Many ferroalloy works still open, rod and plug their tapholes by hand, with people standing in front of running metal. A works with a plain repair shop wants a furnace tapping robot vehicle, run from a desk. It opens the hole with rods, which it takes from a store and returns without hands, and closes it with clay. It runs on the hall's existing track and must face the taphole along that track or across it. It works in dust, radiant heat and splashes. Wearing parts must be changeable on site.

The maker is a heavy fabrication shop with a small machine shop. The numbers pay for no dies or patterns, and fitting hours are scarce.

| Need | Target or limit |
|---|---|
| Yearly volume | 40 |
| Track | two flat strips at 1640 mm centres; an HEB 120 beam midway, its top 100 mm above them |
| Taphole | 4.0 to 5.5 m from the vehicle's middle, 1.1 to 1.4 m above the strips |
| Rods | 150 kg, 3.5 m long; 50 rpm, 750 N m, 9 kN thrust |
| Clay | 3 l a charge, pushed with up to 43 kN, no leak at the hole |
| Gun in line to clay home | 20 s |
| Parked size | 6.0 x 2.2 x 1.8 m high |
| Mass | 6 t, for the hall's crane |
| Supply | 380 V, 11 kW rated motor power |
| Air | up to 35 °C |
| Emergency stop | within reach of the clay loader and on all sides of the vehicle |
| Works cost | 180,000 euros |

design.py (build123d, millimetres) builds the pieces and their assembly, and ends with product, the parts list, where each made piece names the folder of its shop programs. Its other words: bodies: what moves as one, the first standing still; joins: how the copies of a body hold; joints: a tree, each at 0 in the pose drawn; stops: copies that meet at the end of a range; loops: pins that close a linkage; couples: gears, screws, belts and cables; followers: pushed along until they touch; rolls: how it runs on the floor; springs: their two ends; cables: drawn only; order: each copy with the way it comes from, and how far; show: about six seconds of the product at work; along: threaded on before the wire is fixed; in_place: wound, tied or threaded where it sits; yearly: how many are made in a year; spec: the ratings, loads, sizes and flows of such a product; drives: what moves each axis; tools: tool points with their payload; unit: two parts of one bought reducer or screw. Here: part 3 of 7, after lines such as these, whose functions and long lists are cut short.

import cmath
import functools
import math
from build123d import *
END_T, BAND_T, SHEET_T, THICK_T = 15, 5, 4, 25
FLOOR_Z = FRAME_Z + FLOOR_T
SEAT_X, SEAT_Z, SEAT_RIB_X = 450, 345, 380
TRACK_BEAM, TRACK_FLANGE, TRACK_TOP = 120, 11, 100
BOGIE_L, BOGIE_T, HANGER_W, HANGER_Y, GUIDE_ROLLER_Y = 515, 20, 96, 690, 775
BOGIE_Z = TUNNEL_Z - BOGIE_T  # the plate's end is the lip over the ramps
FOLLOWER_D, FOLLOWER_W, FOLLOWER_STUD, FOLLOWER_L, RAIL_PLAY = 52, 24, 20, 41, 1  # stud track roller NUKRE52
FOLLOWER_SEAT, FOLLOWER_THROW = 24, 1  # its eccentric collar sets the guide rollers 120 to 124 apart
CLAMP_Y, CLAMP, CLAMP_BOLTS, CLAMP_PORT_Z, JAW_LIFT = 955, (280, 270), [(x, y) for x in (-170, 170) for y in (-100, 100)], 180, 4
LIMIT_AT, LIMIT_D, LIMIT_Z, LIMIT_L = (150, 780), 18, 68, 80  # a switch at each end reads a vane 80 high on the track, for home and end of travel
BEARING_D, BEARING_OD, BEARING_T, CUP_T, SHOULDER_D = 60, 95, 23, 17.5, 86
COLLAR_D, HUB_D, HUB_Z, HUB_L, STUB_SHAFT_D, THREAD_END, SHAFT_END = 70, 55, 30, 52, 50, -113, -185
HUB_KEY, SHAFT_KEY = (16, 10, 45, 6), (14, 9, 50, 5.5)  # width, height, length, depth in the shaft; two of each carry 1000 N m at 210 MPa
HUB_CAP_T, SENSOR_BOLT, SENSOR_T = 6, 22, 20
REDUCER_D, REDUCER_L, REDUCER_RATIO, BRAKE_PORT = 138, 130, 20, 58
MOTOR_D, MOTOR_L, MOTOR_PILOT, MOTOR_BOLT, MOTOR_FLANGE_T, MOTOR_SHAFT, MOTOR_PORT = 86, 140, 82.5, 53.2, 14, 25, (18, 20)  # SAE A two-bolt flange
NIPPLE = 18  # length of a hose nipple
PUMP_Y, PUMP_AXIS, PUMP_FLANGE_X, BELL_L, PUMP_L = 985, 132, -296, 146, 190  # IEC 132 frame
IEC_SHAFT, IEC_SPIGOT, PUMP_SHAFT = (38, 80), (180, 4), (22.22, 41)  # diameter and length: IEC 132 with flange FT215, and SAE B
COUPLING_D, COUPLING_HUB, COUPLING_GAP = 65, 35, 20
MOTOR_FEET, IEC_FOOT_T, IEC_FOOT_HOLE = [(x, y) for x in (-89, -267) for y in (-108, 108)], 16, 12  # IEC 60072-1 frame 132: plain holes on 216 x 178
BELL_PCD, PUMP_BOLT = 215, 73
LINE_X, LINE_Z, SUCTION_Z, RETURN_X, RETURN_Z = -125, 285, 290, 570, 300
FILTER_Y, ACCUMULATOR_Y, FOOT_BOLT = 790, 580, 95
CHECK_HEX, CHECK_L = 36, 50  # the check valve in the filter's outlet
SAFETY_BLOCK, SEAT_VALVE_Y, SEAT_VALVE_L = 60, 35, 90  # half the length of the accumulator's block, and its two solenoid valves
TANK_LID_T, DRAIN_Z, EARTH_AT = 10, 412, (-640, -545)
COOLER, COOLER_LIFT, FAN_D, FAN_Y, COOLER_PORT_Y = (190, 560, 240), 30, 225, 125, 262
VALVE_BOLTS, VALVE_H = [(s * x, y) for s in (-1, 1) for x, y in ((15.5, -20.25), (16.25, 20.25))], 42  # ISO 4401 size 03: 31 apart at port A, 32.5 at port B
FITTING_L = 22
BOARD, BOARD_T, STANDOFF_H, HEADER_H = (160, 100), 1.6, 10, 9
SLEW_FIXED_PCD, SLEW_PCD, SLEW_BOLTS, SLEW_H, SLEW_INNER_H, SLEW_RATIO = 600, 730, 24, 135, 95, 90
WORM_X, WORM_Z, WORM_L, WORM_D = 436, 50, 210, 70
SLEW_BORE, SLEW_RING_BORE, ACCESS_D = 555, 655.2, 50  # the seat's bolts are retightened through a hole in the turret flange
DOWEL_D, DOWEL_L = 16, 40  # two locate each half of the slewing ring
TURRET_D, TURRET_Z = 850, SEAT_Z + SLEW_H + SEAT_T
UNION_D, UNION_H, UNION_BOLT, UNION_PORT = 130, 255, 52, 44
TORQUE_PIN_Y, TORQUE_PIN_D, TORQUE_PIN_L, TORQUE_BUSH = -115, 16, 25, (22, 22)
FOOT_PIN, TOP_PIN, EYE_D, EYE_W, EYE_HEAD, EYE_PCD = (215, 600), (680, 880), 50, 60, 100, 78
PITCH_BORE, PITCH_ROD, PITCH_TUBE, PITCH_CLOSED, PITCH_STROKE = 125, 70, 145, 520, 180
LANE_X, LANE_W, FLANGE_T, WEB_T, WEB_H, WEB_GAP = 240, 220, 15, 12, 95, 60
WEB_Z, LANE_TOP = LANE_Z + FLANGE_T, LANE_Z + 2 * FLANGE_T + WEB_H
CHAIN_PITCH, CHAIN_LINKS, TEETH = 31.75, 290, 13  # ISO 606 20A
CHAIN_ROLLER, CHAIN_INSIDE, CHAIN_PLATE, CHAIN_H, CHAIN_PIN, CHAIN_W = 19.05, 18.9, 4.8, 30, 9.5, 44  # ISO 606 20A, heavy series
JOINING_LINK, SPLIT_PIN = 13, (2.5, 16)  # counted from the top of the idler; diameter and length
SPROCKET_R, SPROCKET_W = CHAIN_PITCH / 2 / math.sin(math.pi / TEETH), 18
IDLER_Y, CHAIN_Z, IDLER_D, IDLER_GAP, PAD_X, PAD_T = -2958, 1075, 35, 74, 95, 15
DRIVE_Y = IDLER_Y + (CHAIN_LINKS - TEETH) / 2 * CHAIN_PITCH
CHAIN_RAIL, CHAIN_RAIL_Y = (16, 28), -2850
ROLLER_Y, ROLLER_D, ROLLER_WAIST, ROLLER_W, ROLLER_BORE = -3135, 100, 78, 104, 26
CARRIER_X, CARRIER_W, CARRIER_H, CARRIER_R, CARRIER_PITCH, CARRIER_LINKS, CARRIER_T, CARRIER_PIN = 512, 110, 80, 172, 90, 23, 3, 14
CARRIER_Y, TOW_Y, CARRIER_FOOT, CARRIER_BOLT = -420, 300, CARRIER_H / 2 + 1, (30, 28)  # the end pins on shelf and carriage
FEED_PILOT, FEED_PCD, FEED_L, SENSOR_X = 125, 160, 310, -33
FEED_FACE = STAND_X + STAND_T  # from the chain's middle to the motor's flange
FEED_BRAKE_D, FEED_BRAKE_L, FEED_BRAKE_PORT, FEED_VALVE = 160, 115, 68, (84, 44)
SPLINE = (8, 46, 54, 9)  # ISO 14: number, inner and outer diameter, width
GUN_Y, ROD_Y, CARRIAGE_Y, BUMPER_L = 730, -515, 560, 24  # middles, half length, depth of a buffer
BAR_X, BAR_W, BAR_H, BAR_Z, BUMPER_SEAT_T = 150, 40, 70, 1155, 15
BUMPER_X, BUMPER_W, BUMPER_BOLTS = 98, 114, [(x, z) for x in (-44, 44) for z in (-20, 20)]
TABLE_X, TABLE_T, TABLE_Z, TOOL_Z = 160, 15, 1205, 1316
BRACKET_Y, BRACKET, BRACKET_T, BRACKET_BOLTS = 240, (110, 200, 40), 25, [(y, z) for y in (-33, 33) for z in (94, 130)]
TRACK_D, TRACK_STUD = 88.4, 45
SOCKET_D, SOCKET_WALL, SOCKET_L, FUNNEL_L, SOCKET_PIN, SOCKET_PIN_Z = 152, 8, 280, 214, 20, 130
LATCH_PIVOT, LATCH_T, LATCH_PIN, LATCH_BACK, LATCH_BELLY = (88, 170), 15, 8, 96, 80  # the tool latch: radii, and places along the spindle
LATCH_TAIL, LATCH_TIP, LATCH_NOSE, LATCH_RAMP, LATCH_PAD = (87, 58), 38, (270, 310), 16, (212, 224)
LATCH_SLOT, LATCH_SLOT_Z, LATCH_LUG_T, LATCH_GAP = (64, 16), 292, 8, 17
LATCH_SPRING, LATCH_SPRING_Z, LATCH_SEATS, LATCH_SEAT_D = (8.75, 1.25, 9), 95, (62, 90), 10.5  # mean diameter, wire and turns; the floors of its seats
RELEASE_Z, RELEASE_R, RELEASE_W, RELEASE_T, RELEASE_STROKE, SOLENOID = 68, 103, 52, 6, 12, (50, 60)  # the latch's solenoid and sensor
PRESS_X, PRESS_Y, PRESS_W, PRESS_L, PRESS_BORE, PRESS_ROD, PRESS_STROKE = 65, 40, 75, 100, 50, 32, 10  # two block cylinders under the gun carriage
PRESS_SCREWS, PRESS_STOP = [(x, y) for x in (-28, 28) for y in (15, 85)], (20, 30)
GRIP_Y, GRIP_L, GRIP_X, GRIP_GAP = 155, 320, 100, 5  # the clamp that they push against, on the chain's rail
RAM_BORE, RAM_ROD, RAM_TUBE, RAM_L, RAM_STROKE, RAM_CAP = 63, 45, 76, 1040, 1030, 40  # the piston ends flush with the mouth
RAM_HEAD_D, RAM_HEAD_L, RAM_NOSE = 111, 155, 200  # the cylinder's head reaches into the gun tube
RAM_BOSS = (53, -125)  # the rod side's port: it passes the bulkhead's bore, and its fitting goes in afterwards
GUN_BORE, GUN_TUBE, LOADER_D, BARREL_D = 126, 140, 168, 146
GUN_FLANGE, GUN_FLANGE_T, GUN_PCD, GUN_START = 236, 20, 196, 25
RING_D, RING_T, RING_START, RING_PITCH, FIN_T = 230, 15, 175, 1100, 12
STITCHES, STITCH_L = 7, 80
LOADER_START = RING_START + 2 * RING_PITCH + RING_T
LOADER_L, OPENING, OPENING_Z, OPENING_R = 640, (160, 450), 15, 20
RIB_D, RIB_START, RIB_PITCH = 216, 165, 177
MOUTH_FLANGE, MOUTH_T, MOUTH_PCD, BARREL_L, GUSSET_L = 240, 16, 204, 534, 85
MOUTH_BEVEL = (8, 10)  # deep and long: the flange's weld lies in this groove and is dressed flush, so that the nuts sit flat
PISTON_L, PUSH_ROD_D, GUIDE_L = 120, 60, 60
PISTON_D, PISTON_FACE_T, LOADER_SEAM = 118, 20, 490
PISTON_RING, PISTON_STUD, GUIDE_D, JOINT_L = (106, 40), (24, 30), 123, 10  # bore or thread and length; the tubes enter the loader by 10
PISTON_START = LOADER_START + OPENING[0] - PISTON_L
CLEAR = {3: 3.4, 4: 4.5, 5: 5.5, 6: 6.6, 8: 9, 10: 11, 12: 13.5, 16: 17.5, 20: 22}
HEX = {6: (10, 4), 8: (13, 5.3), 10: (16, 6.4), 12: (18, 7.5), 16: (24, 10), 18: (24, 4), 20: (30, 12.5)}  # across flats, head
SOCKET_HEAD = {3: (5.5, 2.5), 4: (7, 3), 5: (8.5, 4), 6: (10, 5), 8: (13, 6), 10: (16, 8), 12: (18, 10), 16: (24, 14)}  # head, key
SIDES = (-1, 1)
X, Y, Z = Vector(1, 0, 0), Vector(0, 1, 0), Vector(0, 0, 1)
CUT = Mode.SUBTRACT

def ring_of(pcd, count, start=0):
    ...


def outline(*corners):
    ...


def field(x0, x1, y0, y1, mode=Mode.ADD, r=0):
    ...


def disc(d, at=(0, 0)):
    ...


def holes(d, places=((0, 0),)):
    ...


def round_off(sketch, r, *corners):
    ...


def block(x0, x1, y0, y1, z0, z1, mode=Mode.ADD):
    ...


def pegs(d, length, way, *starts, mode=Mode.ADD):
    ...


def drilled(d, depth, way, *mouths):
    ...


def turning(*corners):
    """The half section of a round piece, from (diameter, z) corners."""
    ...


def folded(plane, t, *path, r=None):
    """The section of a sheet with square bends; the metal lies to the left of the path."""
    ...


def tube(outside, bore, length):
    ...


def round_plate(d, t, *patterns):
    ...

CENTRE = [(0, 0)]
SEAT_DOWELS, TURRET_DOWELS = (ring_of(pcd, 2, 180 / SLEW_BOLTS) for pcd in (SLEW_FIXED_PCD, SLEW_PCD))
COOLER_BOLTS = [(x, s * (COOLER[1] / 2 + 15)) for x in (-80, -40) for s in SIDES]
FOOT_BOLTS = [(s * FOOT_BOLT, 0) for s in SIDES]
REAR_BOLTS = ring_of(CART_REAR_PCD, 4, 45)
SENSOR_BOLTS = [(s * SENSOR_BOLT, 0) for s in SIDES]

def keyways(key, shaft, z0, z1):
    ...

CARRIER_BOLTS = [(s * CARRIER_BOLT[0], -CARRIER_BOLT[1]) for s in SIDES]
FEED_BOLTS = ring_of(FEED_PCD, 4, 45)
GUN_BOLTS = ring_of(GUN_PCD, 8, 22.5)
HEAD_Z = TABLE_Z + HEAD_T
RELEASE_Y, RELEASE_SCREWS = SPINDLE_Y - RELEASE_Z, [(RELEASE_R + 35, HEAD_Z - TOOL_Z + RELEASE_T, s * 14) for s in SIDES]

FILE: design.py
def make_tool_latch():
    """Locks the bayonet. Its ramp rides up on the entering shank, and at the end of the quarter turn its nose drops 8 deep into a keyway of the shank, 16 x 70,
    so that the J-slots cannot turn off the cross pin under any thrust or torque. Only the solenoid lifts it, with the spindle at its index."""
    (front, ramp), rest, tail = (LATCH_NOSE[1], LATCH_RAMP * math.tan(math.radians(30))), SOCKET_D / 2, LATCH_TAIL[0]
    with BuildPart() as latch:
        with BuildSketch(Plane.XZ) as face:
            outline(LATCH_TAIL, (LATCH_BACK, LATCH_TAIL[1]), (LATCH_BACK, front), (LATCH_TIP + ramp, front), (LATCH_TIP, front - LATCH_RAMP), (LATCH_TIP, LATCH_NOSE[0]),
                    (LATCH_BELLY, LATCH_NOSE[0]), (LATCH_BELLY, LATCH_PIVOT[1] - 25), (tail, LATCH_PIVOT[1] - 60))
            round_off(face, 12, (LATCH_BACK, front))
            round_off(face, 3, (LATCH_BELLY, LATCH_NOSE[0]))
            field(rest, LATCH_BELLY, *LATCH_PAD)
            holes(LATCH_PIN + 0.5, [LATCH_PIVOT])  # loose, so that the funnel's slot takes the torque
        extrude(amount=LATCH_T / 2, both=True)
        drilled(LATCH_SEAT_D, LATCH_SEATS[1] - tail, X, (tail, 0, LATCH_SPRING_Z))
    return latch.part


def make_latch_lug():
    foot = math.sqrt(SOCKET_D ** 2 - LATCH_GAP ** 2) / 2 - LATCH_PIVOT[0]
    with BuildPart() as lug:
        with BuildSketch(Plane.XZ) as face:
            outline((foot, -22), (10, -10), (10, 10), (foot, 22))
            round_off(face, 8, (10, -10), (10, 10))
            holes(LATCH_PIN)
        extrude(amount=LATCH_LUG_T / 2, both=True)
    return lug.part


def make_release_bracket():
    foot = HEAD_Z - TOOL_Z
    with BuildPart() as bracket:
        extrude(folded(Plane.XY, RELEASE_T, (-25, RELEASE_R), (RELEASE_R, RELEASE_R), (RELEASE_R, foot), (RELEASE_R + 48, foot)), RELEASE_W / 2, both=True)
        for way in (X, Y):
            drilled(LIMIT_D, RELEASE_T, way, way * RELEASE_R)
        drilled(CLEAR[8], RELEASE_T, -Y, *RELEASE_SCREWS)
    return bracket.part


# ---- clay gun: z points to the mouth, y up

FIN_H = (RING_D - GUN_TUBE) / 2
CREST_H, KEEL_H = (GUN_FLANGE - LOADER_D) / 2, (RING_D - LOADER_D) / 2
MOUTH_Z = LOADER_START + LOADER_L
MOUTH_BOLTS = ring_of(MOUTH_PCD, 3, 90)
JOINT_D, LEAD_IN = GUN_TUBE + 0.4, (2, 6)


def make_gun_tube():  # cold-drawn tube, EN 10305-1: only the loose rod guide runs in it
    return tube(GUN_TUBE, GUN_BORE, LOADER_START + JOINT_L - GUN_START)


def make_gun_flange():
    return round_plate(GUN_FLANGE, GUN_FLANGE_T, (GUN_TUBE + 0.4, CENTRE), (16, GUN_BOLTS))


def make_gun_ring():
    return round_plate(RING_D, RING_T, (GUN_TUBE + 0.4, CENTRE))


def fin(root, height, length):
    with BuildPart() as strip:
        block(root / 2, root / 2 + height, -FIN_T / 2, FIN_T / 2, 0, length)
    return strip.part


def make_long_fin():  # notches mark out the stitch welds, whose beads fill them and aren't drawn
    length = RING_PITCH - RING_T
    with BuildPart() as strip:
        add(fin(GUN_TUBE, FIN_H, length))
        with Locations(*((GUN_TUBE / 2, 0, (k + 0.5) * length / STITCHES) for k in range(STITCHES))):
            Box(6, FIN_T, STITCH_L, mode=CUT)
    return strip.part


def make_short_fin():
    return fin(GUN_TUBE, FIN_H, RING_START - GUN_START - GUN_FLANGE_T)


def make_crest():
    return fin(LOADER_D, CREST_H, OPENING[0])


def make_keel():
    return fin(LOADER_D, KEEL_H, LOADER_L)


def make_loader():  # honed to size; a counterbore at each end centres gun tube and barrel
    with BuildPart() as loader:
        add(tube(LOADER_D, GUN_BORE, LOADER_L))
        drilled(JOINT_D, JOINT_L, Z, (0, 0, 0), (0, 0, LOADER_L - JOINT_L))
        revolve(turning((LOADER_D, LOADER_SEAM), (LOADER_D - 1, LOADER_SEAM), (LOADER_D - 1, LOADER_SEAM + 2), (LOADER_D, LOADER_SEAM + 2)), Axis.Z, mode=CUT)
        revolve(turning((LOADER_D, LOADER_L), (LOADER_D - 2 * MOUTH_BEVEL[0], LOADER_L), (LOADER_D, LOADER_L - MOUTH_BEVEL[1])), Axis.Z, mode=CUT)
        with BuildSketch(Plane.YZ):
            field(OPENING_Z, LOADER_D, *OPENING, r=OPENING_R)
        extrude(amount=LOADER_D, both=True, mode=CUT)
    return loader.part


def make_loader_rib():
    with BuildPart() as rib:
        with BuildSketch() as face:
            disc(RIB_D)
            holes(LOADER_D)
            Polygon((FIN_T / 2, 0), (LOADER_D / 2 + 6, 0), (RIB_D, -90), (RIB_D, -RIB_D), (FIN_T / 2, -RIB_D), align=None, mode=Mode.INTERSECT)
            fillet(face.vertices().sort_by(Axis.X)[-1], 20)
        extrude(amount=FIN_T / 2, both=True)
    return rib.part


def make_mouth_flange():  # flush with the keel below, where it runs over the support roller
    with BuildPart() as flange:
        with BuildSketch():
            disc(MOUTH_FLANGE)
            field(-MOUTH_FLANGE, MOUTH_FLANGE, -MOUTH_FLANGE, -100, CUT)
            disc(RING_D)
            holes(BARREL_D + 0.4)
            holes(CLEAR[20], MOUTH_BOLTS)
        extrude(amount=MOUTH_T)
    return flange.part


BARREL_SPIGOT = MOUTH_T - 0.5  # what passes through the loader's flange


def make_barrel():  # honed to size; its turned end sits in the loader, so that the piston meets no step
    end, spigot = BARREL_SPIGOT + BARREL_L, JOINT_D - 0.1
    with BuildPart() as barrel:
        revolve(turning((GUN_BORE, end), (BARREL_D, end), (BARREL_D, 0), (spigot, 0), (spigot, 1 - JOINT_L), (spigot - 2, -JOINT_L),
                        (GUN_BORE + 2 * LEAD_IN[0], -JOINT_L), (GUN_BORE, LEAD_IN[1] - JOINT_L)), Axis.Z)
    return barrel.part


def gusset(root):
    with BuildPart() as plate:
        with BuildSketch(Plane.XZ):
            outline((root / 2, 0), (MOUTH_FLANGE / 2 - 4, 0), (MOUTH_FLANGE / 2 - 4, 6), (root / 2 + 4, GUSSET_L), (root / 2, GUSSET_L))
        extrude(amount=FIN_T / 2, both=True)
    return plate.part


def make_barrel_gusset():
    return gusset(BARREL_D)


def make_loader_gusset():
    return gusset(LOADER_D)


PUSH_ROD_BORE = PUSH_ROD_D - 16


def plunger(length, land, *foot):
    """A disc that slides in the gun, from the corners of its foot, with a spigot for the push rod on top."""
    spigot = PUSH_ROD_BORE - 0.4
    return turning(*foot, (PUSH_ROD_D + 16, land), (PUSH_ROD_D + 16, length), (spigot, length), (spigot, length + 14), (spigot - 2, length + 15), (foot[0][0], length + 15))


def make_rod_guide():
    with BuildPart() as guide:
        revolve(plunger(GUIDE_L - 15, 25, (24, 0), (GUIDE_D - 6, 0), (GUIDE_D, 3), (GUIDE_D, 22), (GUIDE_D - 6, 25)), Axis.Z)
    return guide.part


def make_clay_piston():
    seat, shoulder, land = PISTON_RING[0] - 0.1, PISTON_FACE_T + PISTON_RING[1], PISTON_L - 30
    with BuildPart() as piston:
        revolve(plunger(PISTON_L, land, (0, PISTON_FACE_T), (seat - 2, PISTON_FACE_T), (seat, PISTON_FACE_T + 1), (seat, shoulder), (PISTON_D, shoulder),
                        (PISTON_D, land - 3), (PISTON_D - 6, land)), Axis.Z)
        drilled(PISTON_STUD[0], PISTON_STUD[1] + 4, Z, (0, 0, PISTON_FACE_T))
    return piston.part


def make_piston_ring():  # carries the piston and scrapes the bore; it is closed, so that it cannot spring into the loading opening
    (bore, length), d = PISTON_RING, GUN_BORE - 0.4
    with BuildPart() as ring:
        revolve(turning((bore, 1), (bore + 2, 0), (d - 2, 0), (d, 1), (d, length - 1), (d - 2, length), (bore + 2, length), (bore, length - 1)), Axis.Z)
    return ring.part


def make_piston_face():  # clamps the ring; a pin spanner takes it off once the barrel is unbolted
    (stud, length), t = PISTON_STUD, PISTON_FACE_T
    with BuildPart() as face:
        revolve(turning((0, 0), (PISTON_D - 8, 0), (PISTON_D, 4), (PISTON_D, t), (stud - 3, t), (stud - 3, t + 4), (stud, t + 4), (stud, t + length - 1),
                        (stud - 2, t + length), (0, t + length)), Axis.Z)
        for s in SIDES:
            drilled(8, 12, X * -s, (s * PISTON_D / 2, 0, 12))
    return face.part


def make_push_rod():
    return tube(PUSH_ROD_D, PUSH_ROD_BORE, PISTON_START - RAM_NOSE - GUIDE_L + 15)


# ---- standard parts

@functools.cache
def bolt(d, length):
    with BuildPart() as screw:
        with BuildSketch():
            RegularPolygon(HEX[d][0] / 2, 6, major_radius=False)
        extrude(amount=HEX[d][1])
        pegs(d, length, -Z, (0, 0, 0))
    return screw.part


@functools.cache
def cap_screw(d, length):
    head, key = SOCKET_HEAD[d]
    with BuildPart() as screw:
        revolve(turning((0, -length), (d, -length), (d, 0), (head, 0), (head, d), (0, d)), Axis.Z)
        with BuildSketch(Plane.XY.offset(d)):
            RegularPolygon(key / 2, 6, major_radius=False)
        extrude(amount=-0.55 * d, mode=CUT)
    return screw.part


def sunk_screw(length):
    with BuildPart() as screw:
        revolve(turning((0, -length), (6, -length), (6, -3.72), (13.44, 0), (0, 0)), Axis.Z)
        with BuildSketch():
            RegularPolygon(2, 6, major_radius=False)
        extrude(amount=-2.6, mode=CUT)
    return screw.part


def nut(d, height):
    with BuildPart() as piece:
        with BuildSketch():
            RegularPolygon(HEX[d][0] / 2, 6, major_radius=False)
            holes(d)
        extrude(amount=height)
    return piece.part


def make_key(key):
    with BuildPart() as piece:
        with BuildSketch(Plane.YZ):
            SlotOverall(key[2], key[0], rotation=90)
        extrude(amount=key[1])
    return piece.part


def bearing_cup(outside, width):
    with BuildPart() as cup:
        revolve(turning((outside - 15, 0), (outside, 0), (outside, width), (outside - 6, width)), Axis.Z)
    return cup.part


def bearing_cone(bore, outside, cup, width):  # with its rollers and cage as one solid
    with BuildPart() as cone:
        revolve(turning((bore, 0), (outside - 15.05, 0), (outside - 6.05, cup), (outside - 6.05, cup + 2.5), (outside - 17, cup + 2.5), (outside - 17, width),
                        (bore + 4, width), (bore, width - 2)), Axis.Z)
    return cone.part


def shaft_seal(shaft, outside, width):  # the bearings behind it are packed with grease for life
    with BuildPart() as seal:
        revolve(turning((shaft, 3), (shaft + 6, 0), (shaft + 8, 7), (outside - 5, 7), (outside - 5, 0), (outside, 0), (outside, width), (shaft + 3, width), (shaft, 5)), Axis.Z)
    return seal.part


def make_lock_nut():
    with BuildPart() as piece:
        with BuildSketch():
            disc(80)
            holes(BEARING_D)
            with PolarLocations(40, 4):
                Rectangle(6, 7, mode=CUT)
        extrude(amount=11)
    return piece.part


def make_roller_bush():
    with BuildPart() as bush:
        revolve(turning((20.05, -25), (ROLLER_BORE, -25), (ROLLER_BORE, 0), (32, 0), (32, 2.5), (20.05, 2.5)), Axis.Z)
    return bush.part


def shoulder_screw(d, shank, thread, length, head):
    with BuildPart() as pin:
        revolve(turning((0, head), (1.5 * d, head), (1.5 * d, 0), (d - 0.03, 0), (d - 0.03, -shank), (thread, -shank), (thread, -shank - length), (0, -shank - length)), Axis.Z)
        with BuildSketch(Plane.XY.offset(head)):
            RegularPolygon(d / 4, 6, major_radius=False)
        extrude(amount=-0.4 * d, mode=CUT)
    return pin.part


def make_dowel():
    end = DOWEL_L / 2
    with BuildPart() as pin:
        revolve(turning((0, -end), (DOWEL_D - 1.6, -end), (DOWEL_D, 3 - end), (DOWEL_D, end - 3), (DOWEL_D - 1.6, end), (0, end)), Axis.Z)
    return pin.part


def make_access_plug():
    with BuildPart() as plug:
        revolve(turning((0, 3), (ACCESS_D + 8, 3), (ACCESS_D + 8, 0), (ACCESS_D + 1.2, 0), (ACCESS_D + 1.2, -12), (ACCESS_D - 2, -16), (ACCESS_D - 8, -16),
                        (ACCESS_D - 8, -1), (0, -1)), Axis.Z)
    return plug.part


def make_limit_switch():
    with BuildPart() as switch:
        revolve(turning((0, 0), (LIMIT_D, 0), (LIMIT_D, LIMIT_L - 15), (12, LIMIT_L - 15), (12, LIMIT_L), (0, LIMIT_L)), Axis.Z)
    return switch.part


def make_standoff():
    with BuildPart() as post:
        with BuildSketch():
            RegularPolygon(2.75, 6, major_radius=False)
        extrude(amount=STANDOFF_H)
        pegs(3, 6, -Z, (0, 0, 0))
        drilled(3, 6, -Z, (0, 0, STANDOFF_H))
    return post.part


def fitting(thread, bore, nose=0):
    """A straight stud coupling, ISO 8434-1; with no bore, a plug."""
    with BuildPart() as piece:
        with BuildSketch():
            RegularPolygon(thread / 2 + 3, 6, major_radius=False)
        extrude(amount=8)
        pegs(thread, 12, -Z, (0, 0, 0))
        if bore:
            pegs(nose or thread - 2, FITTING_L, Z, (0, 0, 0))
            drilled(bore, FITTING_L + 12, Z, (0, 0, -12))
    return piece.part


def make_bumper():
    with BuildPart() as bumper:
        with BuildSketch():
            RectangleRounded(BUMPER_W - 4, BAR_H - 4, 4)
            holes(CLEAR[8], BUMPER_BOLTS)
        extrude(amount=6)
        revolve(turning((0, 6), (62, 6), (58, BUMPER_L - 4), (48, BUMPER_L), (0, BUMPER_L)), Axis.Z)
    return bumper.part


TRACK_REACH = BAR_X - WEB_GAP / 2 - WEB_T - 0.2  # from the bracket to the side roller's tip


def make_track_stud():
    with BuildPart() as stud:
        revolve(turning((0, BRACKET_T - 2), (TRACK_STUD - 2, BRACKET_T - 2), (TRACK_STUD - 0.03, BRACKET_T - 3), (TRACK_STUD - 0.03, 0), (60, 0), (60, -54), (50, -54),
                        (50, -100), (58, -100), (58, -103), (0, -103)), Axis.Z)
        with Locations(Location((0, 0, 13 - TRACK_REACH), (90, 0, 0))):
            Cylinder(13, 24)  # the side roller, which runs on the web
        drilled(12, 24, -Z, (0, 0, BRACKET_T - 2))
    return stud.part


def make_track_roller():
    with BuildPart() as roller:
        revolve(turning((50.05, -55), (TRACK_D - 4, -55), (TRACK_D, -57), (TRACK_D, -95), (TRACK_D - 8, -99), (50.05, -99)), Axis.Z)
    return roller.part


def make_follower_stud():
    with BuildPart() as stud:
        revolve(turning((0, FOLLOWER_L), (FOLLOWER_STUD, FOLLOWER_L), (FOLLOWER_STUD, 0), (31, 0), (31, -1), (28, -1), (28, -1 - FOLLOWER_W), (31, -1 - FOLLOWER_W),
                        (31, -2 - FOLLOWER_W), (0, -2 - FOLLOWER_W)), Axis.Z)
        pegs(FOLLOWER_SEAT, 18, Z, (FOLLOWER_THROW, 0, 0))
    return stud.part


def make_follower_ring():
    with BuildPart() as ring:
        revolve(turning((28.05, -1.05), (FOLLOWER_D, -1.05), (FOLLOWER_D, -0.95 - FOLLOWER_W), (28.05, -0.95 - FOLLOWER_W)), Axis.Z)
    return ring.part


def make_rail_clamp():  # drawn lifted; one sprung wedge closes both jaws alike, so that they centre the car on the beam and the guide rollers stand clear
    x, y = CLAMP[0] / 2, CLAMP[1] / 2
    with BuildPart() as clamp:
        with BuildSketch(Plane.XY.offset(-25)):
            RectangleRounded(*CLAMP, 10)
        extrude(amount=110)
        block(-x - 55, x + 55, 10 - y, y - 10, BOGIE_T, 2 * BOGIE_T)
        block(-TRACK_BEAM / 2 - JAW_LIFT, TRACK_BEAM / 2 + JAW_LIFT, -y, y, -25, 0, CUT)
        pegs(12, NIPPLE, X, (x, 0, CLAMP_PORT_Z - BOGIE_Z))
        drilled(CLEAR[16], 2 * BOGIE_T, Z, *CLAMP_BOLTS)
    return clamp.part


PRESS_AXIS, PRESS_PISTON = -PRESS_W / 2, (20, 30)  # under the table; the piston's start and length
PRESS_NOSE = GRIP_Y - PRESS_Y


def make_press_cylinder():
    with BuildPart() as body:
        block(-PRESS_W / 2, PRESS_W / 2, 0, PRESS_L, -PRESS_W, 0)
        pegs(12, NIPPLE, Z, (0, PRESS_L / 2, 0))
        drilled(PRESS_BORE, PRESS_PISTON[1] + PRESS_STROKE, Y, (0, PRESS_PISTON[0], PRESS_AXIS))
        drilled(PRESS_ROD + 0.1, PRESS_L / 2, -Y, (0, PRESS_L, PRESS_AXIS))
        drilled(10, 18, -Z, *PRESS_SCREWS)
    return body.part


def make_press_rod():
    start, length = PRESS_PISTON
    with BuildPart() as rod:
        for d, reach in ((PRESS_BORE - 0.1, length), (PRESS_ROD, PRESS_NOSE - start), (16, PRESS_NOSE + 20 - start)):
            pegs(d, reach, Y, (0, start, PRESS_AXIS))
    return rod.part


GRIP_THREADS = [(s * PRESS_X, 0, TABLE_Z - TABLE_T + PRESS_AXIS) for s in SIDES]


def make_carriage_clamp():  # drawn open; it straddles the chain, and its jaws grip the rail beneath
    rail_top = LANE_TOP + CHAIN_RAIL[1]
    with BuildPart() as clamp:
        with BuildSketch(Plane.XZ):
            field(-GRIP_X, GRIP_X, LANE_TOP + GRIP_GAP, TABLE_Z - TABLE_T - GRIP_GAP, r=6)
            field(-CHAIN_W / 2 - 4, CHAIN_W / 2 + 4, rail_top - 8, CHAIN_Z + SPROCKET_R + CHAIN_H / 2 + GRIP_GAP, CUT, 4)
            field(-CHAIN_RAIL[0] / 2 - 2, CHAIN_RAIL[0] / 2 + 2, LANE_TOP, rail_top, CUT)
        extrude(amount=-GRIP_L)
        pegs(12, NIPPLE, Z, (0, GRIP_L / 2, TABLE_Z - TABLE_T - GRIP_GAP))
        drilled(16, 24, Y, *GRIP_THREADS)
    return clamp.part


def make_latch_solenoid():
    d, length = SOLENOID
    with BuildPart() as case:
        revolve(turning((8.1, -RELEASE_T), (LIMIT_D, -RELEASE_T), (LIMIT_D, 0), (d, 0), (d, length), (0, length), (0, length - 5), (22.1, length - 5),
                        (22.1, length - 35 - RELEASE_STROKE), (8.1, length - 35 - RELEASE_STROKE)), Axis.Z)
    return case.part


def make_latch_plunger():
    top, tip = SOLENOID[1] - 5, LATCH_BACK + 3 - RELEASE_R - RELEASE_T
    with BuildPart() as armature:
        revolve(turning((0, tip), (8, tip), (8, top - 30), (22, top - 30), (22, top), (0, top)), Axis.Z)
    return armature.part


GREASE_NIPPLE_D = 8  # thread, major diameter
GREASE_NIPPLE_DEEP = 5.5  # length of the thread
GREASE_NIPPLE_AF = 9  # hexagon, across flats
GREASE_NIPPLE_BODY = 3  # height of the hexagon
GREASE_NIPPLE_ANGLE = 0  # the head's lean from the thread's axis
GREASE_NIPPLE_Z = 3  # height at which the head's axis leaves the thread's
GREASE_NIPPLE_OUT = 0  # along the head's axis to its foot
GREASE_NIPPLE_HEAD = 6.5  # diameter of the head's bead, which the coupler grips


def make_grease_nipple_nipple():
    lean = math.radians(GREASE_NIPPLE_ANGLE)
    along = (math.sin(lean), 0, math.cos(lean))
    with BuildPart() as nipple:
        Cylinder(GREASE_NIPPLE_D / 2, GREASE_NIPPLE_DEEP, align=(Align.CENTER, Align.CENTER, Align.MAX))
        chamfer(nipple.edges().group_by(Axis.Z)[0], 0.6)
        with BuildSketch():
            RegularPolygon(GREASE_NIPPLE_AF / 2, 6, major_radius=False, rotation=30)  # a flat faces +x
        extrude(amount=GREASE_NIPPLE_BODY)
        with BuildSketch(Plane(origin=(0, 0, GREASE_NIPPLE_Z), x_dir=(along[2], 0, -along[0]), z_dir=(0, -1, 0))):  # half the head
            f = GREASE_NIPPLE_OUT
            Polygon((0, 0), (3, 0), (3, f), (2.45, f + 1.4), (2.45, f + 2.8), (GREASE_NIPPLE_HEAD / 2, f + 3.8), (GREASE_NIPPLE_HEAD / 2, f + 4.9), (1.6, f + 7.5),
                    (0, f + 7.5), align=None)
        revolve(axis=Axis((0, 0, GREASE_NIPPLE_Z), along))
        with Locations(Plane(origin=(0, 0, GREASE_NIPPLE_Z), x_dir=(along[2], 0, -along[0]), z_dir=along).offset(GREASE_NIPPLE_OUT + 7.5)):
            Cylinder(1, 1, mode=Mode.SUBTRACT)
            with Locations((0, 0, -0.9)):
                Sphere(0.9)  # the ball that closes it
        with Locations((0, 0, -GREASE_NIPPLE_DEEP)):
            Cylinder(1.25, GREASE_NIPPLE_DEEP + GREASE_NIPPLE_Z, align=(Align.CENTER, Align.CENTER, Align.MIN), mode=Mode.SUBTRACT)
    return nipple.part


def grommet(size, r, panel):
    """A rubber edge for an opening of that size and corner radius: two flanges, the groove between them, and the bore."""
    with BuildPart() as edge:
        for more, z, height, mode in ((2, -2, 2, Mode.ADD), (0, 0, panel, Mode.ADD), (2, panel, 2, Mode.ADD), (-3, -2, panel + 4, CUT)):
            with BuildSketch(Plane.XY.offset(z)):
                if size[0] == 2 * r:
                    Circle(r + more)
                else:
                    RectangleRounded(size[0] + 2 * more, size[1] + 2 * more, r + more)
            extrude(amount=height, mode=mode)
    return edge.part


# ---- bought drives: the shaft points to +z from the mounting face

def keyed(d, width, top, z0, z1, mode=Mode.ADD):
    pegs(d, z1 - z0, Z, (0, 0, z0), mode=mode)
    block(0, top, -width / 2, width / 2, z0, z1, mode)


MOTOR_BOLTS = [(s * MOTOR_BOLT, 0) for s in SIDES]
MOTOR_PORTS = [(s * MOTOR_PORT[0], MOTOR_PORT[1]) for s in SIDES]


def make_orbit_motor():
    with BuildPart() as motor:
        with BuildSketch():
            Ellipse(66, 48)
            holes(CLEAR[12], MOTOR_BOLTS)
        extrude(amount=-MOTOR_FLANGE_T)
        revolve(turning((0, 6), (MOTOR_PILOT, 6), (MOTOR_PILOT, -20), (MOTOR_D, -24), (MOTOR_D, -95), (MOTOR_D - 3, -96), (MOTOR_D, -97), (MOTOR_D, 4 - MOTOR_L),
                        (MOTOR_D - 8, -MOTOR_L), (0, -MOTOR_L)), Axis.Z)
        pegs(22, NIPPLE, -Z, *((x, y, -MOTOR_L) for x, y in MOTOR_PORTS))
        revolve(turning((0, 6), (MOTOR_SHAFT + 0.1, 6), (MOTOR_SHAFT + 0.1, -10), (45.1, -10), (45.1, -90), (0, -90)), Axis.Z, mode=CUT)
    return motor.part


def make_orbit_rotor():
    with BuildPart() as rotor:
        revolve(turning((0, 12), (MOTOR_SHAFT, 12), (MOTOR_SHAFT, -10.1), (45, -10.1), (45, -89.9), (0, -89.9)), Axis.Z)
        keyed(MOTOR_SHAFT, 8, 15.5, 12, 48)
    return rotor.part


def make_reducer_case():
    with BuildPart() as case:
        revolve(turning((60, 5), (BEARING_OD - 0.1, 5), (BEARING_OD - 0.1, 0), (REDUCER_D, 0), (REDUCER_D, -60), (REDUCER_D - 3, -61), (REDUCER_D, -62),
                        (REDUCER_D, -REDUCER_L), (MOTOR_PILOT + 0.1, -REDUCER_L),
                        (MOTOR_PILOT + 0.1, 7 - REDUCER_L), (36, 7 - REDUCER_L), (36, 9 - REDUCER_L), (50.1, 9 - REDUCER_L), (50.1, -61), (72.1, -61), (72.1, 3), (60, 3)), Axis.Z)
        drilled(CLEAR[10], REDUCER_L, -Z, *REAR_BOLTS)
        drilled(17, 12, Z, *((x, y, -REDUCER_L) for x, y in REAR_BOLTS))
        drilled(12, 24, Z, *((x, y, -REDUCER_L) for x, y in MOTOR_BOLTS))
        pegs(12, NIPPLE, -Z, (0, BRAKE_PORT, -REDUCER_L))
    return case.part


def make_reducer_carrier():
    with BuildPart() as carrier:
        pegs(72, 63.8, -Z, (0, 0, 2.9))
        drilled(STUB_SHAFT_D + 0.02, 59, -Z, (0, 0, 3))
        keyways(SHAFT_KEY, STUB_SHAFT_D, -56, 3)
    return carrier.part


def make_reducer_sun():
    with BuildPart() as sun:
        pegs(50, 59.8, -Z, (0, 0, -61.1))
        keyed(MOTOR_SHAFT + 0.02, 8, 15.7, 9 - REDUCER_L, 50 - REDUCER_L, CUT)
    return sun.part


def make_feed_motor():  # flange and bearings, brake, motor, and the valve block that lifts the brake while it runs
    half, valve_z = FEED_VALVE[0] / 2, FEED_VALVE[1] - FEED_L
    with BuildPart() as motor:
        with BuildSketch():
            RectangleRounded(142, 142, 14)
        extrude(amount=-28)
        revolve(turning((0, 8), (FEED_PILOT - 0.05, 8), (FEED_PILOT - 0.05, -28), (FEED_BRAKE_D, -28), (FEED_BRAKE_D, -FEED_BRAKE_L), (118, -FEED_BRAKE_L), (118, valve_z),
                        (0, valve_z)), Axis.Z)
        block(-half, half, -half, half, valve_z, -FEED_L)
        pegs(18, NIPPLE, -Y, *((s * 20, -half, FEED_PORT_Z) for s in SIDES))
        pegs(12, NIPPLE, -Z, (0, FEED_BRAKE_PORT, -FEED_BRAKE_L))
        drilled(12, 24, -Z, *FEED_BOLTS)
        revolve(turning((0, 8), (62.1, 8), (62.1, -10), (80.1, -10), (80.1, -220), (0, -220)), Axis.Z, mode=CUT)
    return motor.part


SPROCKET_HUB, FEED_PORT_Z = 54, FEED_VALVE[1] / 2 - FEED_L


def splined(z0, z1, play=0, mode=Mode.ADD):
    count, inner, outer, width = SPLINE
    with BuildSketch(Plane.XY.offset(z0)) as section:
        with PolarLocations(inner / 2, count):
            Rectangle(outer - inner + play, width + play)
        disc(inner + play)
    extrude(section.sketch, z1 - z0, mode=mode)


def make_feed_rotor():
    end = FEED_FACE + SPROCKET_W / 2 - 1
    with BuildPart() as rotor:
        revolve(turning((0, FEED_FACE - SPROCKET_HUB), (62, FEED_FACE - SPROCKET_HUB), (62, -10.1), (80, -10.1), (80, -219.9), (0, -219.9)), Axis.Z)
        splined(FEED_FACE - SPROCKET_HUB, end)
        drilled(12, 25, -Z, (0, 0, end))
    return rotor.part


def toothed_disc(turn):
    with BuildSketch(Plane.XY.offset(-SPROCKET_W / 2)) as face:
        disc(2 * SPROCKET_R + 0.45 * CHAIN_PITCH)
        with PolarLocations(SPROCKET_R, TEETH, turn):
            Circle(CHAIN_ROLLER / 2 + 0.15, mode=CUT)
            Polygon((-2.5, -9.3), (9, -13.5), (9, 13.5), (-2.5, 9.3), align=None, mode=CUT)
    return face.sketch


def make_drive_sprocket():
    with BuildPart() as sprocket:
        extrude(toothed_disc(90 - 180 / TEETH), SPROCKET_W)
        pegs(80, SPROCKET_HUB, -Z, (0, 0, 0))
        splined(-SPROCKET_HUB, SPROCKET_W / 2, 0.04, CUT)
    return sprocket.part


def make_idler_sprocket():
    with BuildPart() as sprocket:
        extrude(toothed_disc(90), SPROCKET_W)
        pegs(84, 40, Z, (0, 0, -20))
        drilled(50.05, 40, Z, (0, 0, -20))
    return sprocket.part


def make_idler_race():
    end = WEB_GAP / 2 - 0.3
    with BuildPart() as race:
        revolve(turning((IDLER_D + 0.02, -end), (58, -end), (58, -20.1), (50, -20.1), (50, 20.1), (58, 20.1), (58, end), (IDLER_D + 0.02, end)), Axis.Z)
    return race.part


def chain_links():
    """The place of each link, clockwise from the top of the idler; the driving sprocket lies along +x."""
    run, wrap, span = (CHAIN_LINKS - TEETH) / 2, TEETH / 2, DRIVE_Y - IDLER_Y
    top, pins = Vector(0, SPROCKET_R), []
    for s in range(CHAIN_LINKS):
        back, s = divmod(s, run + wrap)
        pin = top + X * s * CHAIN_PITCH if s < run else X * span + top.rotate(Axis.Z, (run - s) * 360 / TEETH)
        pins.append(X * span - pin if back else pin)
    return [Location((a + b) / 2, (0, 0, math.degrees(math.atan2(b.Y - a.Y, b.X - a.X)))) for a, b in zip(pins, pins[1:] + pins[:1])]

def link_plates(inside, height):
    for s in SIDES:
        with Locations(*((t * CHAIN_PITCH / 2, 0, s * (inside + CHAIN_PLATE) / 2) for t in SIDES)):
            Cylinder(height / 2, CHAIN_PLATE)
        block(-CHAIN_PITCH / 2, CHAIN_PITCH / 2, -0.36 * height, 0.36 * height, s * inside / 2, s * (inside / 2 + CHAIN_PLATE))


def make_feed_chain():
    ends = [s * CHAIN_PITCH / 2 for s in SIDES]
    with BuildPart() as inner:
        link_plates(CHAIN_INSIDE, CHAIN_H)
        pegs(CHAIN_ROLLER, CHAIN_INSIDE, Z, *((x, 0, -CHAIN_INSIDE / 2) for x in ends))
        drilled(CHAIN_PIN + 0.1, CHAIN_W, Z, *((x, 0, -CHAIN_W / 2) for x in ends))
    with BuildPart() as outer:
        link_plates(CHAIN_INSIDE + 2 * CHAIN_PLATE + 0.4, CHAIN_H - 3)
        pegs(CHAIN_PIN, CHAIN_W, Z, *((x, 0, -CHAIN_W / 2) for x in ends))
    with BuildPart() as joining:
        add(outer.part)
        pegs(CHAIN_PIN, 2, -Z, *((x, 0, -CHAIN_W / 2) for x in ends))
        pegs(*SPLIT_PIN, Y, *((x, -SPLIT_PIN[1] / 2, 1 - CHAIN_W / 2) for x in ends))
    links = [joining if k == JOINING_LINK else outer if k % 2 else inner for k in range(CHAIN_LINKS)]
    return Part(Compound([link.part.solid().moved(place) for link, place in zip(links, chain_links())]).wrapped)


def make_slew_housing():
    with BuildPart() as housing:
        revolve(turning((SLEW_BORE, 0), (830, 0), (830, SLEW_INNER_H), (771, SLEW_INNER_H), (771, 84), (816, 84), (816, 12), (655, 12), (655, 38), (680, 50), (655, 62),
                        (655, SLEW_INNER_H), (SLEW_BORE, SLEW_INNER_H)), Axis.Z)
        with BuildPart(mode=Mode.PRIVATE) as barrel:
            pegs(96, 2 * WORM_L, Y, (WORM_X, -WORM_L, WORM_Z))
            block(WORM_X - 68, WORM_X + 68, -WORM_L, 24 - WORM_L, 2, 2 * WORM_Z - 2)
            drilled(816, 2 * WORM_Z, Z, (0, 0, 0))
        add(barrel.part)
        drilled(WORM_D + 0.1, 2 * WORM_L - 30, Y, (WORM_X, 10 - WORM_L, WORM_Z))
        drilled(36, 10, Y, (WORM_X, -WORM_L, WORM_Z))
        drilled(MOTOR_PILOT + 0.1, 7, Y, (WORM_X, -WORM_L, WORM_Z))
        drilled(12, 24, Y, *((WORM_X + x, -WORM_L, WORM_Z) for x, _ in MOTOR_BOLTS))
        drilled(CLEAR[16], SLEW_INNER_H, Z, *ring_of(SLEW_FIXED_PCD, SLEW_BOLTS))
        drilled(DOWEL_D + 0.05, DOWEL_L / 2, Z, *SEAT_DOWELS)
    return housing.part


def make_slew_ring():
    with BuildPart() as ring:
        revolve(turning((SLEW_RING_BORE, 16), (814, 16), (814, 80), (770, 80), (770, SLEW_H), (SLEW_RING_BORE, SLEW_H), (SLEW_RING_BORE, 62), (680.2, 50), (SLEW_RING_BORE, 38)), Axis.Z)
        with Locations((0, 0, WORM_Z)):
            Torus(WORM_X, WORM_D / 2 + 0.1, mode=CUT)  # the wheel's throat
        drilled(16, 30, -Z, *((x, y, SLEW_H) for x, y in ring_of(SLEW_PCD, SLEW_BOLTS)))
        drilled(DOWEL_D + 0.05, DOWEL_L / 2, -Z, *((x, y, SLEW_H) for x, y in TURRET_DOWELS))
    return ring.part


def make_slew_worm():
    with BuildPart() as worm:
        pegs(WORM_D, 2 * WORM_L - 30.2, Z, (0, 0, 10.1))
        keyed(MOTOR_SHAFT + 0.02, 8, 15.7, 10, 50, CUT)
    return worm.part


TORQUE_ARM_Z = TURRET_Z + 6 - SEAT_Z


def make_union_stem():
    with BuildPart() as stem:
        revolve(turning((0, 0), (UNION_D, 0), (UNION_D, 40), (70, 40), (70, 200), (80, 200), (80, 215), (0, 215)), Axis.Z)
        pegs(20, 40, -Z, *((s * 20, 0, 0) for s in SIDES))
        pegs(16, 30, -Z, *((0, s * 22, 0) for s in SIDES))
        drilled(10, 20, Z, *ring_of(2 * UNION_BOLT, 4, 45))
    return stem.part


def make_union_housing():  # rides on its stem alone: the turret turns it by a pin in its forked arm, and cannot press it sideways
    with BuildPart() as housing:
        with BuildSketch(Plane.XY.offset(TORQUE_ARM_Z)):
            field(-25, 25, TORQUE_PIN_Y - 20, 15 - UNION_D / 2)
            with Locations((0, TORQUE_PIN_Y - 15)):
                SlotCenterToCenter(40, TORQUE_BUSH[0] + 0.05, rotation=90, mode=CUT)
        extrude(amount=12)
        revolve(turning((70.1, 41), (UNION_D, 41), (UNION_D, UNION_H), (60, UNION_H), (60, UNION_H + 40), (0, UNION_H + 40),
                        (0, 215.1), (80.1, 215.1), (80.1, 199.9), (70.1, 199.9)), Axis.Z)
        pegs(20, NIPPLE, Z, *((s * UNION_PORT, 0, UNION_H) for s in SIDES))
    return housing.part


def cylinder_eye(way):
    pegs(2 * EYE_D, EYE_W, X, (-EYE_W / 2, 0, 0))
    block(-EYE_W / 2, EYE_W / 2, -35, 35, 0, way * 58)
    drilled(EYE_D, EYE_W, X, (-EYE_W / 2, 0, 0))


def make_pitch_barrel():
    front = PITCH_CLOSED - 80
    with BuildPart() as barrel:
        revolve(turning((0, 56), (56, 56), (56, 96), (PITCH_TUBE, 118), (PITCH_TUBE, front - 3), (PITCH_TUBE - 6, front), (PITCH_ROD + 0.1, front),
                        (PITCH_ROD + 0.1, front - 62), (PITCH_BORE, front - 62), (PITCH_BORE, 130), (0, 130)), Axis.Z)
        cylinder_eye(1)
        block(-35, 35, 66, 100, 200, 300)  # counterbalance valves and the transducer's plug
        pegs(16, NIPPLE, -Z, *((s * 20, 88, 200) for s in SIDES))
    return barrel.part


def make_pitch_rod():
    piston = 378 - PITCH_STROKE - PITCH_CLOSED
    with BuildPart() as rod:
        revolve(turning((0, -56), (56, -56), (56, -74), (PITCH_ROD, -78), (PITCH_ROD, piston), (PITCH_BORE - 0.1, piston), (PITCH_BORE - 0.1, 130 - PITCH_CLOSED),
                        (0, 130 - PITCH_CLOSED)), Axis.Z)
        cylinder_eye(-1)
    return rod.part


RAM_PISTON = 50
RAM_PORTS = [(Vector(0, *RAM_BOSS), Y), *((way * RAM_TUBE / 2 + Z * (RAM_CAP / 2 - RAM_L), way) for way in (Y, -X, X, -Y))]  # rod side, cap side, and three that feed the carriage's lock


def make_ram_barrel():
    back = RAM_CAP - RAM_L
    with BuildPart() as barrel:
        revolve(turning((0, -RAM_L), (RAM_TUBE, -RAM_L), (RAM_TUBE, -THICK_T), (RAM_HEAD_D, -THICK_T), (RAM_HEAD_D, 0), (GUN_FLANGE, 0), (GUN_FLANGE, GUN_START),
                        (RAM_HEAD_D, GUN_START), (RAM_HEAD_D, RAM_HEAD_L - 3), (RAM_HEAD_D - 6, RAM_HEAD_L), (RAM_ROD + 0.1, RAM_HEAD_L),
                        (RAM_ROD + 0.1, back + RAM_STROKE + RAM_PISTON), (RAM_BORE, back + RAM_STROKE + RAM_PISTON), (RAM_BORE, back), (0, back)), Axis.Z)
        block(-RAM_TUBE / 2, RAM_TUBE / 2, -RAM_TUBE / 2, RAM_TUBE / 2, -RAM_L, back)
        block(-14, 14, RAM_TUBE / 2 - 4, RAM_BOSS[0], RAM_BOSS[1] - 15, RAM_BOSS[1] + 15)
        pegs(12, -RAM_BOSS[1] - THICK_T, -Z, (0, RAM_TUBE / 2 + 8, -THICK_T))  # a steel pipe from the head to the boss
        for mouth, way in RAM_PORTS:
            drilled(18, 15, -way, mouth)
        drilled(CLEAR[16], GUN_START, Z, *GUN_BOLTS)
    return barrel.part


def make_ram_rod():
    back = RAM_CAP - RAM_L
    with BuildPart() as rod:
        revolve(turning((0, back), (RAM_BORE - 0.1, back), (RAM_BORE - 0.1, back + RAM_PISTON), (RAM_ROD, back + RAM_PISTON), (RAM_ROD, RAM_NOSE), (24, RAM_NOSE),
                        (24, RAM_NOSE + 36), (0, RAM_NOSE + 36)), Axis.Z)
    return rod.part


def make_angle_sensor():
    with BuildPart() as sensor:
        with BuildSketch():
            SlotOverall(56, 36)
            holes(CLEAR[4], SENSOR_BOLTS)
        extrude(amount=4)
        revolve(turning((0, -12), (28, -12), (28, 0), (35, 0), (35, SENSOR_T), (0, SENSOR_T)), Axis.Z)
    return sensor.part


def carrier_link(inside, end, pins):
    """Two cheeks from pin to pin, joined by cover strips that stop the bend at 33 degrees."""
    cover, top = CARRIER_PITCH - 24, CARRIER_H / 2
    with BuildPart() as link:
        with BuildSketch(Plane.YZ):
            with Locations((CARRIER_PITCH / 2, 0)):
                SlotCenterToCenter(CARRIER_PITCH, end)
                Rectangle(cover, CARRIER_H)
            if not pins:
                holes(CARRIER_PIN + 0.1, [(0, 0), (CARRIER_PITCH, 0)])
        extrude(amount=inside + CARRIER_T, both=True)
        block(-inside, inside, -top, CARRIER_PITCH + top, CARRIER_T - top, top - CARRIER_T, CUT)
        for y in (0, CARRIER_PITCH):
            block(-inside, inside, y - 12, y + 12, -top, top, CUT)
            block(-inside, inside, y, y + (top if y else -top), -top, top, CUT)
            for s in SIDES if pins else ():
                pegs(CARRIER_PIN, 2 * CARRIER_T + 2, X * s, (s * (inside - CARRIER_T), y, 0))
    return link.part


CARRIER_INSIDE = CARRIER_W / 2 - 2 * CARRIER_T - 0.2


def make_carrier_outer_link():
    return carrier_link(CARRIER_W / 2 - CARRIER_T, CARRIER_H, True)


def make_carrier_inner_link():
    return carrier_link(CARRIER_INSIDE, CARRIER_H - 10, False)


def make_carrier_end():
    with BuildPart() as end:
        with BuildSketch(Plane.YZ):
            disc(CARRIER_H - 10)
            field(-40, -14, -CARRIER_FOOT, 20)
            holes(CARRIER_PIN + 0.1)
        extrude(amount=CARRIER_INSIDE + CARRIER_T, both=True)
        block(-CARRIER_INSIDE, CARRIER_INSIDE, -40, 40, 12 - CARRIER_FOOT, 40, CUT)
        block(-CARRIER_INSIDE, CARRIER_INSIDE, -14, 40, -CARRIER_FOOT, 0, CUT)
        drilled(8, 12, Z, *((x, y, -CARRIER_FOOT) for x, y in CARRIER_BOLTS))
    return end.part


# ---- bought power pack and controls: each stands on z = 0

def make_pump_motor():
    with BuildPart() as motor:
        with BuildSketch(Plane.YZ.offset(-40)):
            with Locations((0, PUMP_AXIS)):
                Circle(112)
                with PolarLocations(117, 24):
                    Rectangle(20, 6)
        extrude(amount=-320)
        pegs(252, 110, -X, (-360, 0, PUMP_AXIS))  # fan cowl
        pegs(200, 30, -X, (-12, 0, PUMP_AXIS))
        pegs(250, 16, -X, (0, 0, PUMP_AXIS))
        pegs(*IEC_SPIGOT, X, (0, 0, PUMP_AXIS))
        drilled(IEC_SPIGOT[0] - 20, IEC_SPIGOT[1], X, (0, 0, PUMP_AXIS))
        block(-250, -110, -190, -100, 90, 210)  # terminal box
        for s in SIDES:
            block(-290, -66, s * 50, s * 128, 0, IEC_FOOT_T)
            block(-290, -66, s * 50, s * 80, IEC_FOOT_T, 60)
        drilled(IEC_FOOT_HOLE, IEC_FOOT_T, Z, *MOTOR_FEET)
        drilled(12, 16, -X, *((0, y, PUMP_AXIS + z) for y, z in ring_of(BELL_PCD, 4, 45)))
        drilled(40.1, 380, -X, (0, 0, PUMP_AXIS))
        drilled(136, 200.2, -X, (-99.9, 0, PUMP_AXIS))
    return motor.part


def make_pump_motor_rotor():
    with BuildPart() as rotor:
        revolve(turning((0, 0), (40, 0), (40, -100), (135, -100), (135, -300), (40, -300), (40, -378), (0, -378)), Axis.Z)
        pegs(*IEC_SHAFT, Z, (0, 0, 0))
        keyed(IEC_SHAFT[0], 10, 22, 5, IEC_SHAFT[1] - 5)
    return rotor.part


def make_bell_housing():
    with BuildPart() as bell:
        revolve(turning((150, IEC_SPIGOT[1] + 1), (IEC_SPIGOT[0] + 0.05, IEC_SPIGOT[1] + 1), (IEC_SPIGOT[0] + 0.05, 0), (250, 0), (250, 14), (176, 14), (176, BELL_L),
                        (101.7, BELL_L), (101.7, BELL_L - 22), (120, BELL_L - 22), (150, 40)), Axis.Z)
        drilled(CLEAR[12], 14, Z, *ring_of(BELL_PCD, 4, 45))
        drilled(12, 22, -Z, *((s * PUMP_BOLT, 0, BELL_L) for s in SIDES))
    return bell.part


def make_coupling():
    start, pump_hub = IEC_SHAFT[1] - COUPLING_HUB, IEC_SHAFT[1] + COUPLING_GAP
    with BuildPart() as coupling:
        pegs(COUPLING_D, 2 * COUPLING_HUB + COUPLING_GAP, Z, (0, 0, start))
        keyed(IEC_SHAFT[0], 10, 22.3, start, IEC_SHAFT[1] + 1, CUT)
        keyed(PUMP_SHAFT[0] + 0.02, 6.35, 14.2, pump_hub, pump_hub + COUPLING_HUB, CUT)
    return coupling.part


def make_pump():
    low = LINE_Z - FLOOR_Z - PUMP_AXIS
    with BuildPart() as pump:
        with BuildSketch():
            Ellipse(90, 62)
            holes(CLEAR[12], [(s * PUMP_BOLT, 0) for s in SIDES])
        extrude(amount=14)
        pegs(101.6, 9, -Z, (0, 0, 0))
        with BuildSketch(Plane.XY.offset(14)):
            field(-56, 56, -100, 70, r=18)
        extrude(amount=PUMP_L - 14)
        block(-25, 25, 70, 110, 90, 170)  # pressure control, with its solenoid and sensor
        pegs(20, NIPPLE, -X, (-56, low, LINE_X - PUMP_FLANGE_X - BELL_L))
        pegs(32, NIPPLE, Z, (0, SUCTION_Z - FLOOR_Z - PUMP_AXIS, PUMP_L))
        pegs(16, NIPPLE, Z, (0, DRAIN_Z - FLOOR_Z - PUMP_AXIS, PUMP_L))  # case drain
        revolve(turning((0, -9), (25.1, -9), (25.1, 49.9), (76.1, 49.9), (76.1, 140.1), (0, 140.1)), Axis.Z, mode=CUT)
    return pump.part


def make_pump_rotor():
    with BuildPart() as rotor:
        revolve(turning((0, -10), (25, -10), (25, 50), (76, 50), (76, 140), (0, 140)), Axis.Z)
        keyed(PUMP_SHAFT[0], 6.35, 13.9, -PUMP_SHAFT[1], -10)
    return rotor.part


def line_block(half=40, outlet=NIPPLE):
    block(-40, 40, -half, half, 0, 80)
    block(-FOOT_BOLT - 12, FOOT_BOLT + 12, -20, 20, 0, 10)
    drilled(CLEAR[8], 10, Z, *FOOT_BOLTS)
    pegs(20, outlet + 2 * half + NIPPLE, Y, (0, -half - outlet, LINE_Z - FLOOR_Z))


FILTER_OUTLET = (0, -40, LINE_Z - FLOOR_Z)


def make_pressure_filter():
    with BuildPart() as unit:
        line_block(outlet=0)
        drilled(22, 15, Y, FILTER_OUTLET)
        revolve(turning((0, 80), (72, 80), (72, 215), (50, 232), (0, 232)), Axis.Z)
    return unit.part


def make_check_valve():  # ISO 8434-1, with the flow from its stud: it keeps the accumulator from driving the pump backwards
    with BuildPart() as valve:
        with BuildSketch():
            RegularPolygon(CHECK_HEX / 2, 6, major_radius=False)
        extrude(amount=CHECK_L - NIPPLE)
        pegs(22, 12, -Z, (0, 0, 0))
        pegs(20, CHECK_L, Z, (0, 0, 0))
        drilled(14, CHECK_L + 12, Z, (0, 0, -12))
    return valve.part


SEAT_VALVE_PORTS = [(-40, s * SEAT_VALVE_Y, LINE_Z - FLOOR_Z) for s in SIDES]


def make_accumulator():
    with BuildPart() as unit:
        line_block(SAFETY_BLOCK)
        drilled(22, 30, X, *SEAT_VALVE_PORTS)
        pegs(16, NIPPLE, X, (40, 0, LINE_Z - FLOOR_Z))  # outlet of the relief and dump valves
        pegs(44, 20, Z, (0, 0, 80))
        with Locations((0, 0, 172)):
            Sphere(80)
        pegs(24, 18, Z, (0, 0, 246))
    return unit.part


def make_seat_valve():  # for an ISO 7789 cavity
    with BuildPart() as valve:
        with BuildSketch():
            RegularPolygon(13.5, 6, major_radius=False)
        extrude(amount=10)
        revolve(turning((0, -28), (17, -28), (17, -12), (22, -12), (22, 12), (36, 12), (36, 62), (20, 62), (20, SEAT_VALVE_L), (0, SEAT_VALVE_L)), Axis.Z)
    return valve.part


def make_oil_cooler():  # its two fans draw from the bay and blow through the core, out of the car's side
    x, y, z = (v / 2 for v in COOLER)
    middle = COOLER_LIFT + z
    with BuildPart() as cooler:
        block(-x, x, -y, y, middle - z, middle + z)
        for s in SIDES:
            block(-x, -25, s * (y - 30), s * y, 0, COOLER_LIFT)
            block(-x, -25, s * y, s * (y + 28), 0, 10)
            drilled(FAN_D, x, X, (-x, s * FAN_Y, middle))
        with Locations((x / 2, 0, middle)), GridLocations(1, 20, 1, 24):
            Box(x, 14, 2 * z - 36, mode=CUT)
        pegs(100, x - 10, -X, *((0, s * FAN_Y, middle) for s in SIDES))
        pegs(20, NIPPLE, -X, *((-x, s * COOLER_PORT_Y, RETURN_Z - FLOOR_Z) for s in SIDES))
        drilled(CLEAR[8], 10, Z, *COOLER_BOLTS)
    return cooler.part


def tank_plug(head, height, probe):
    with BuildPart() as plug:
        revolve(turning((0, height), (head, height), (head, 0), (20, 0), (20, -12), (12, -12), (12, -probe), (0, -probe)), Axis.Z)
    return plug.part


def make_valve():
    with BuildPart() as valve:
        block(-23, 23, -35, 35, 0, VALVE_H)
        pegs(42, 200, Y, (0, -100, 23))  # solenoids
        block(-23, 23, -35, 35, VALVE_H, 60, CUT)
        block(-10, 10, -14, 14, VALVE_H, VALVE_H + 24)  # plug
        drilled(CLEAR[5], VALVE_H, Z, *VALVE_BOLTS)
    return valve.part


BOX_FLOOR = 8


def lid_screws(size):
    return [(s * (size[0] / 2 - 8), t * (size[1] / 2 - 8)) for s in SIDES for t in SIDES]
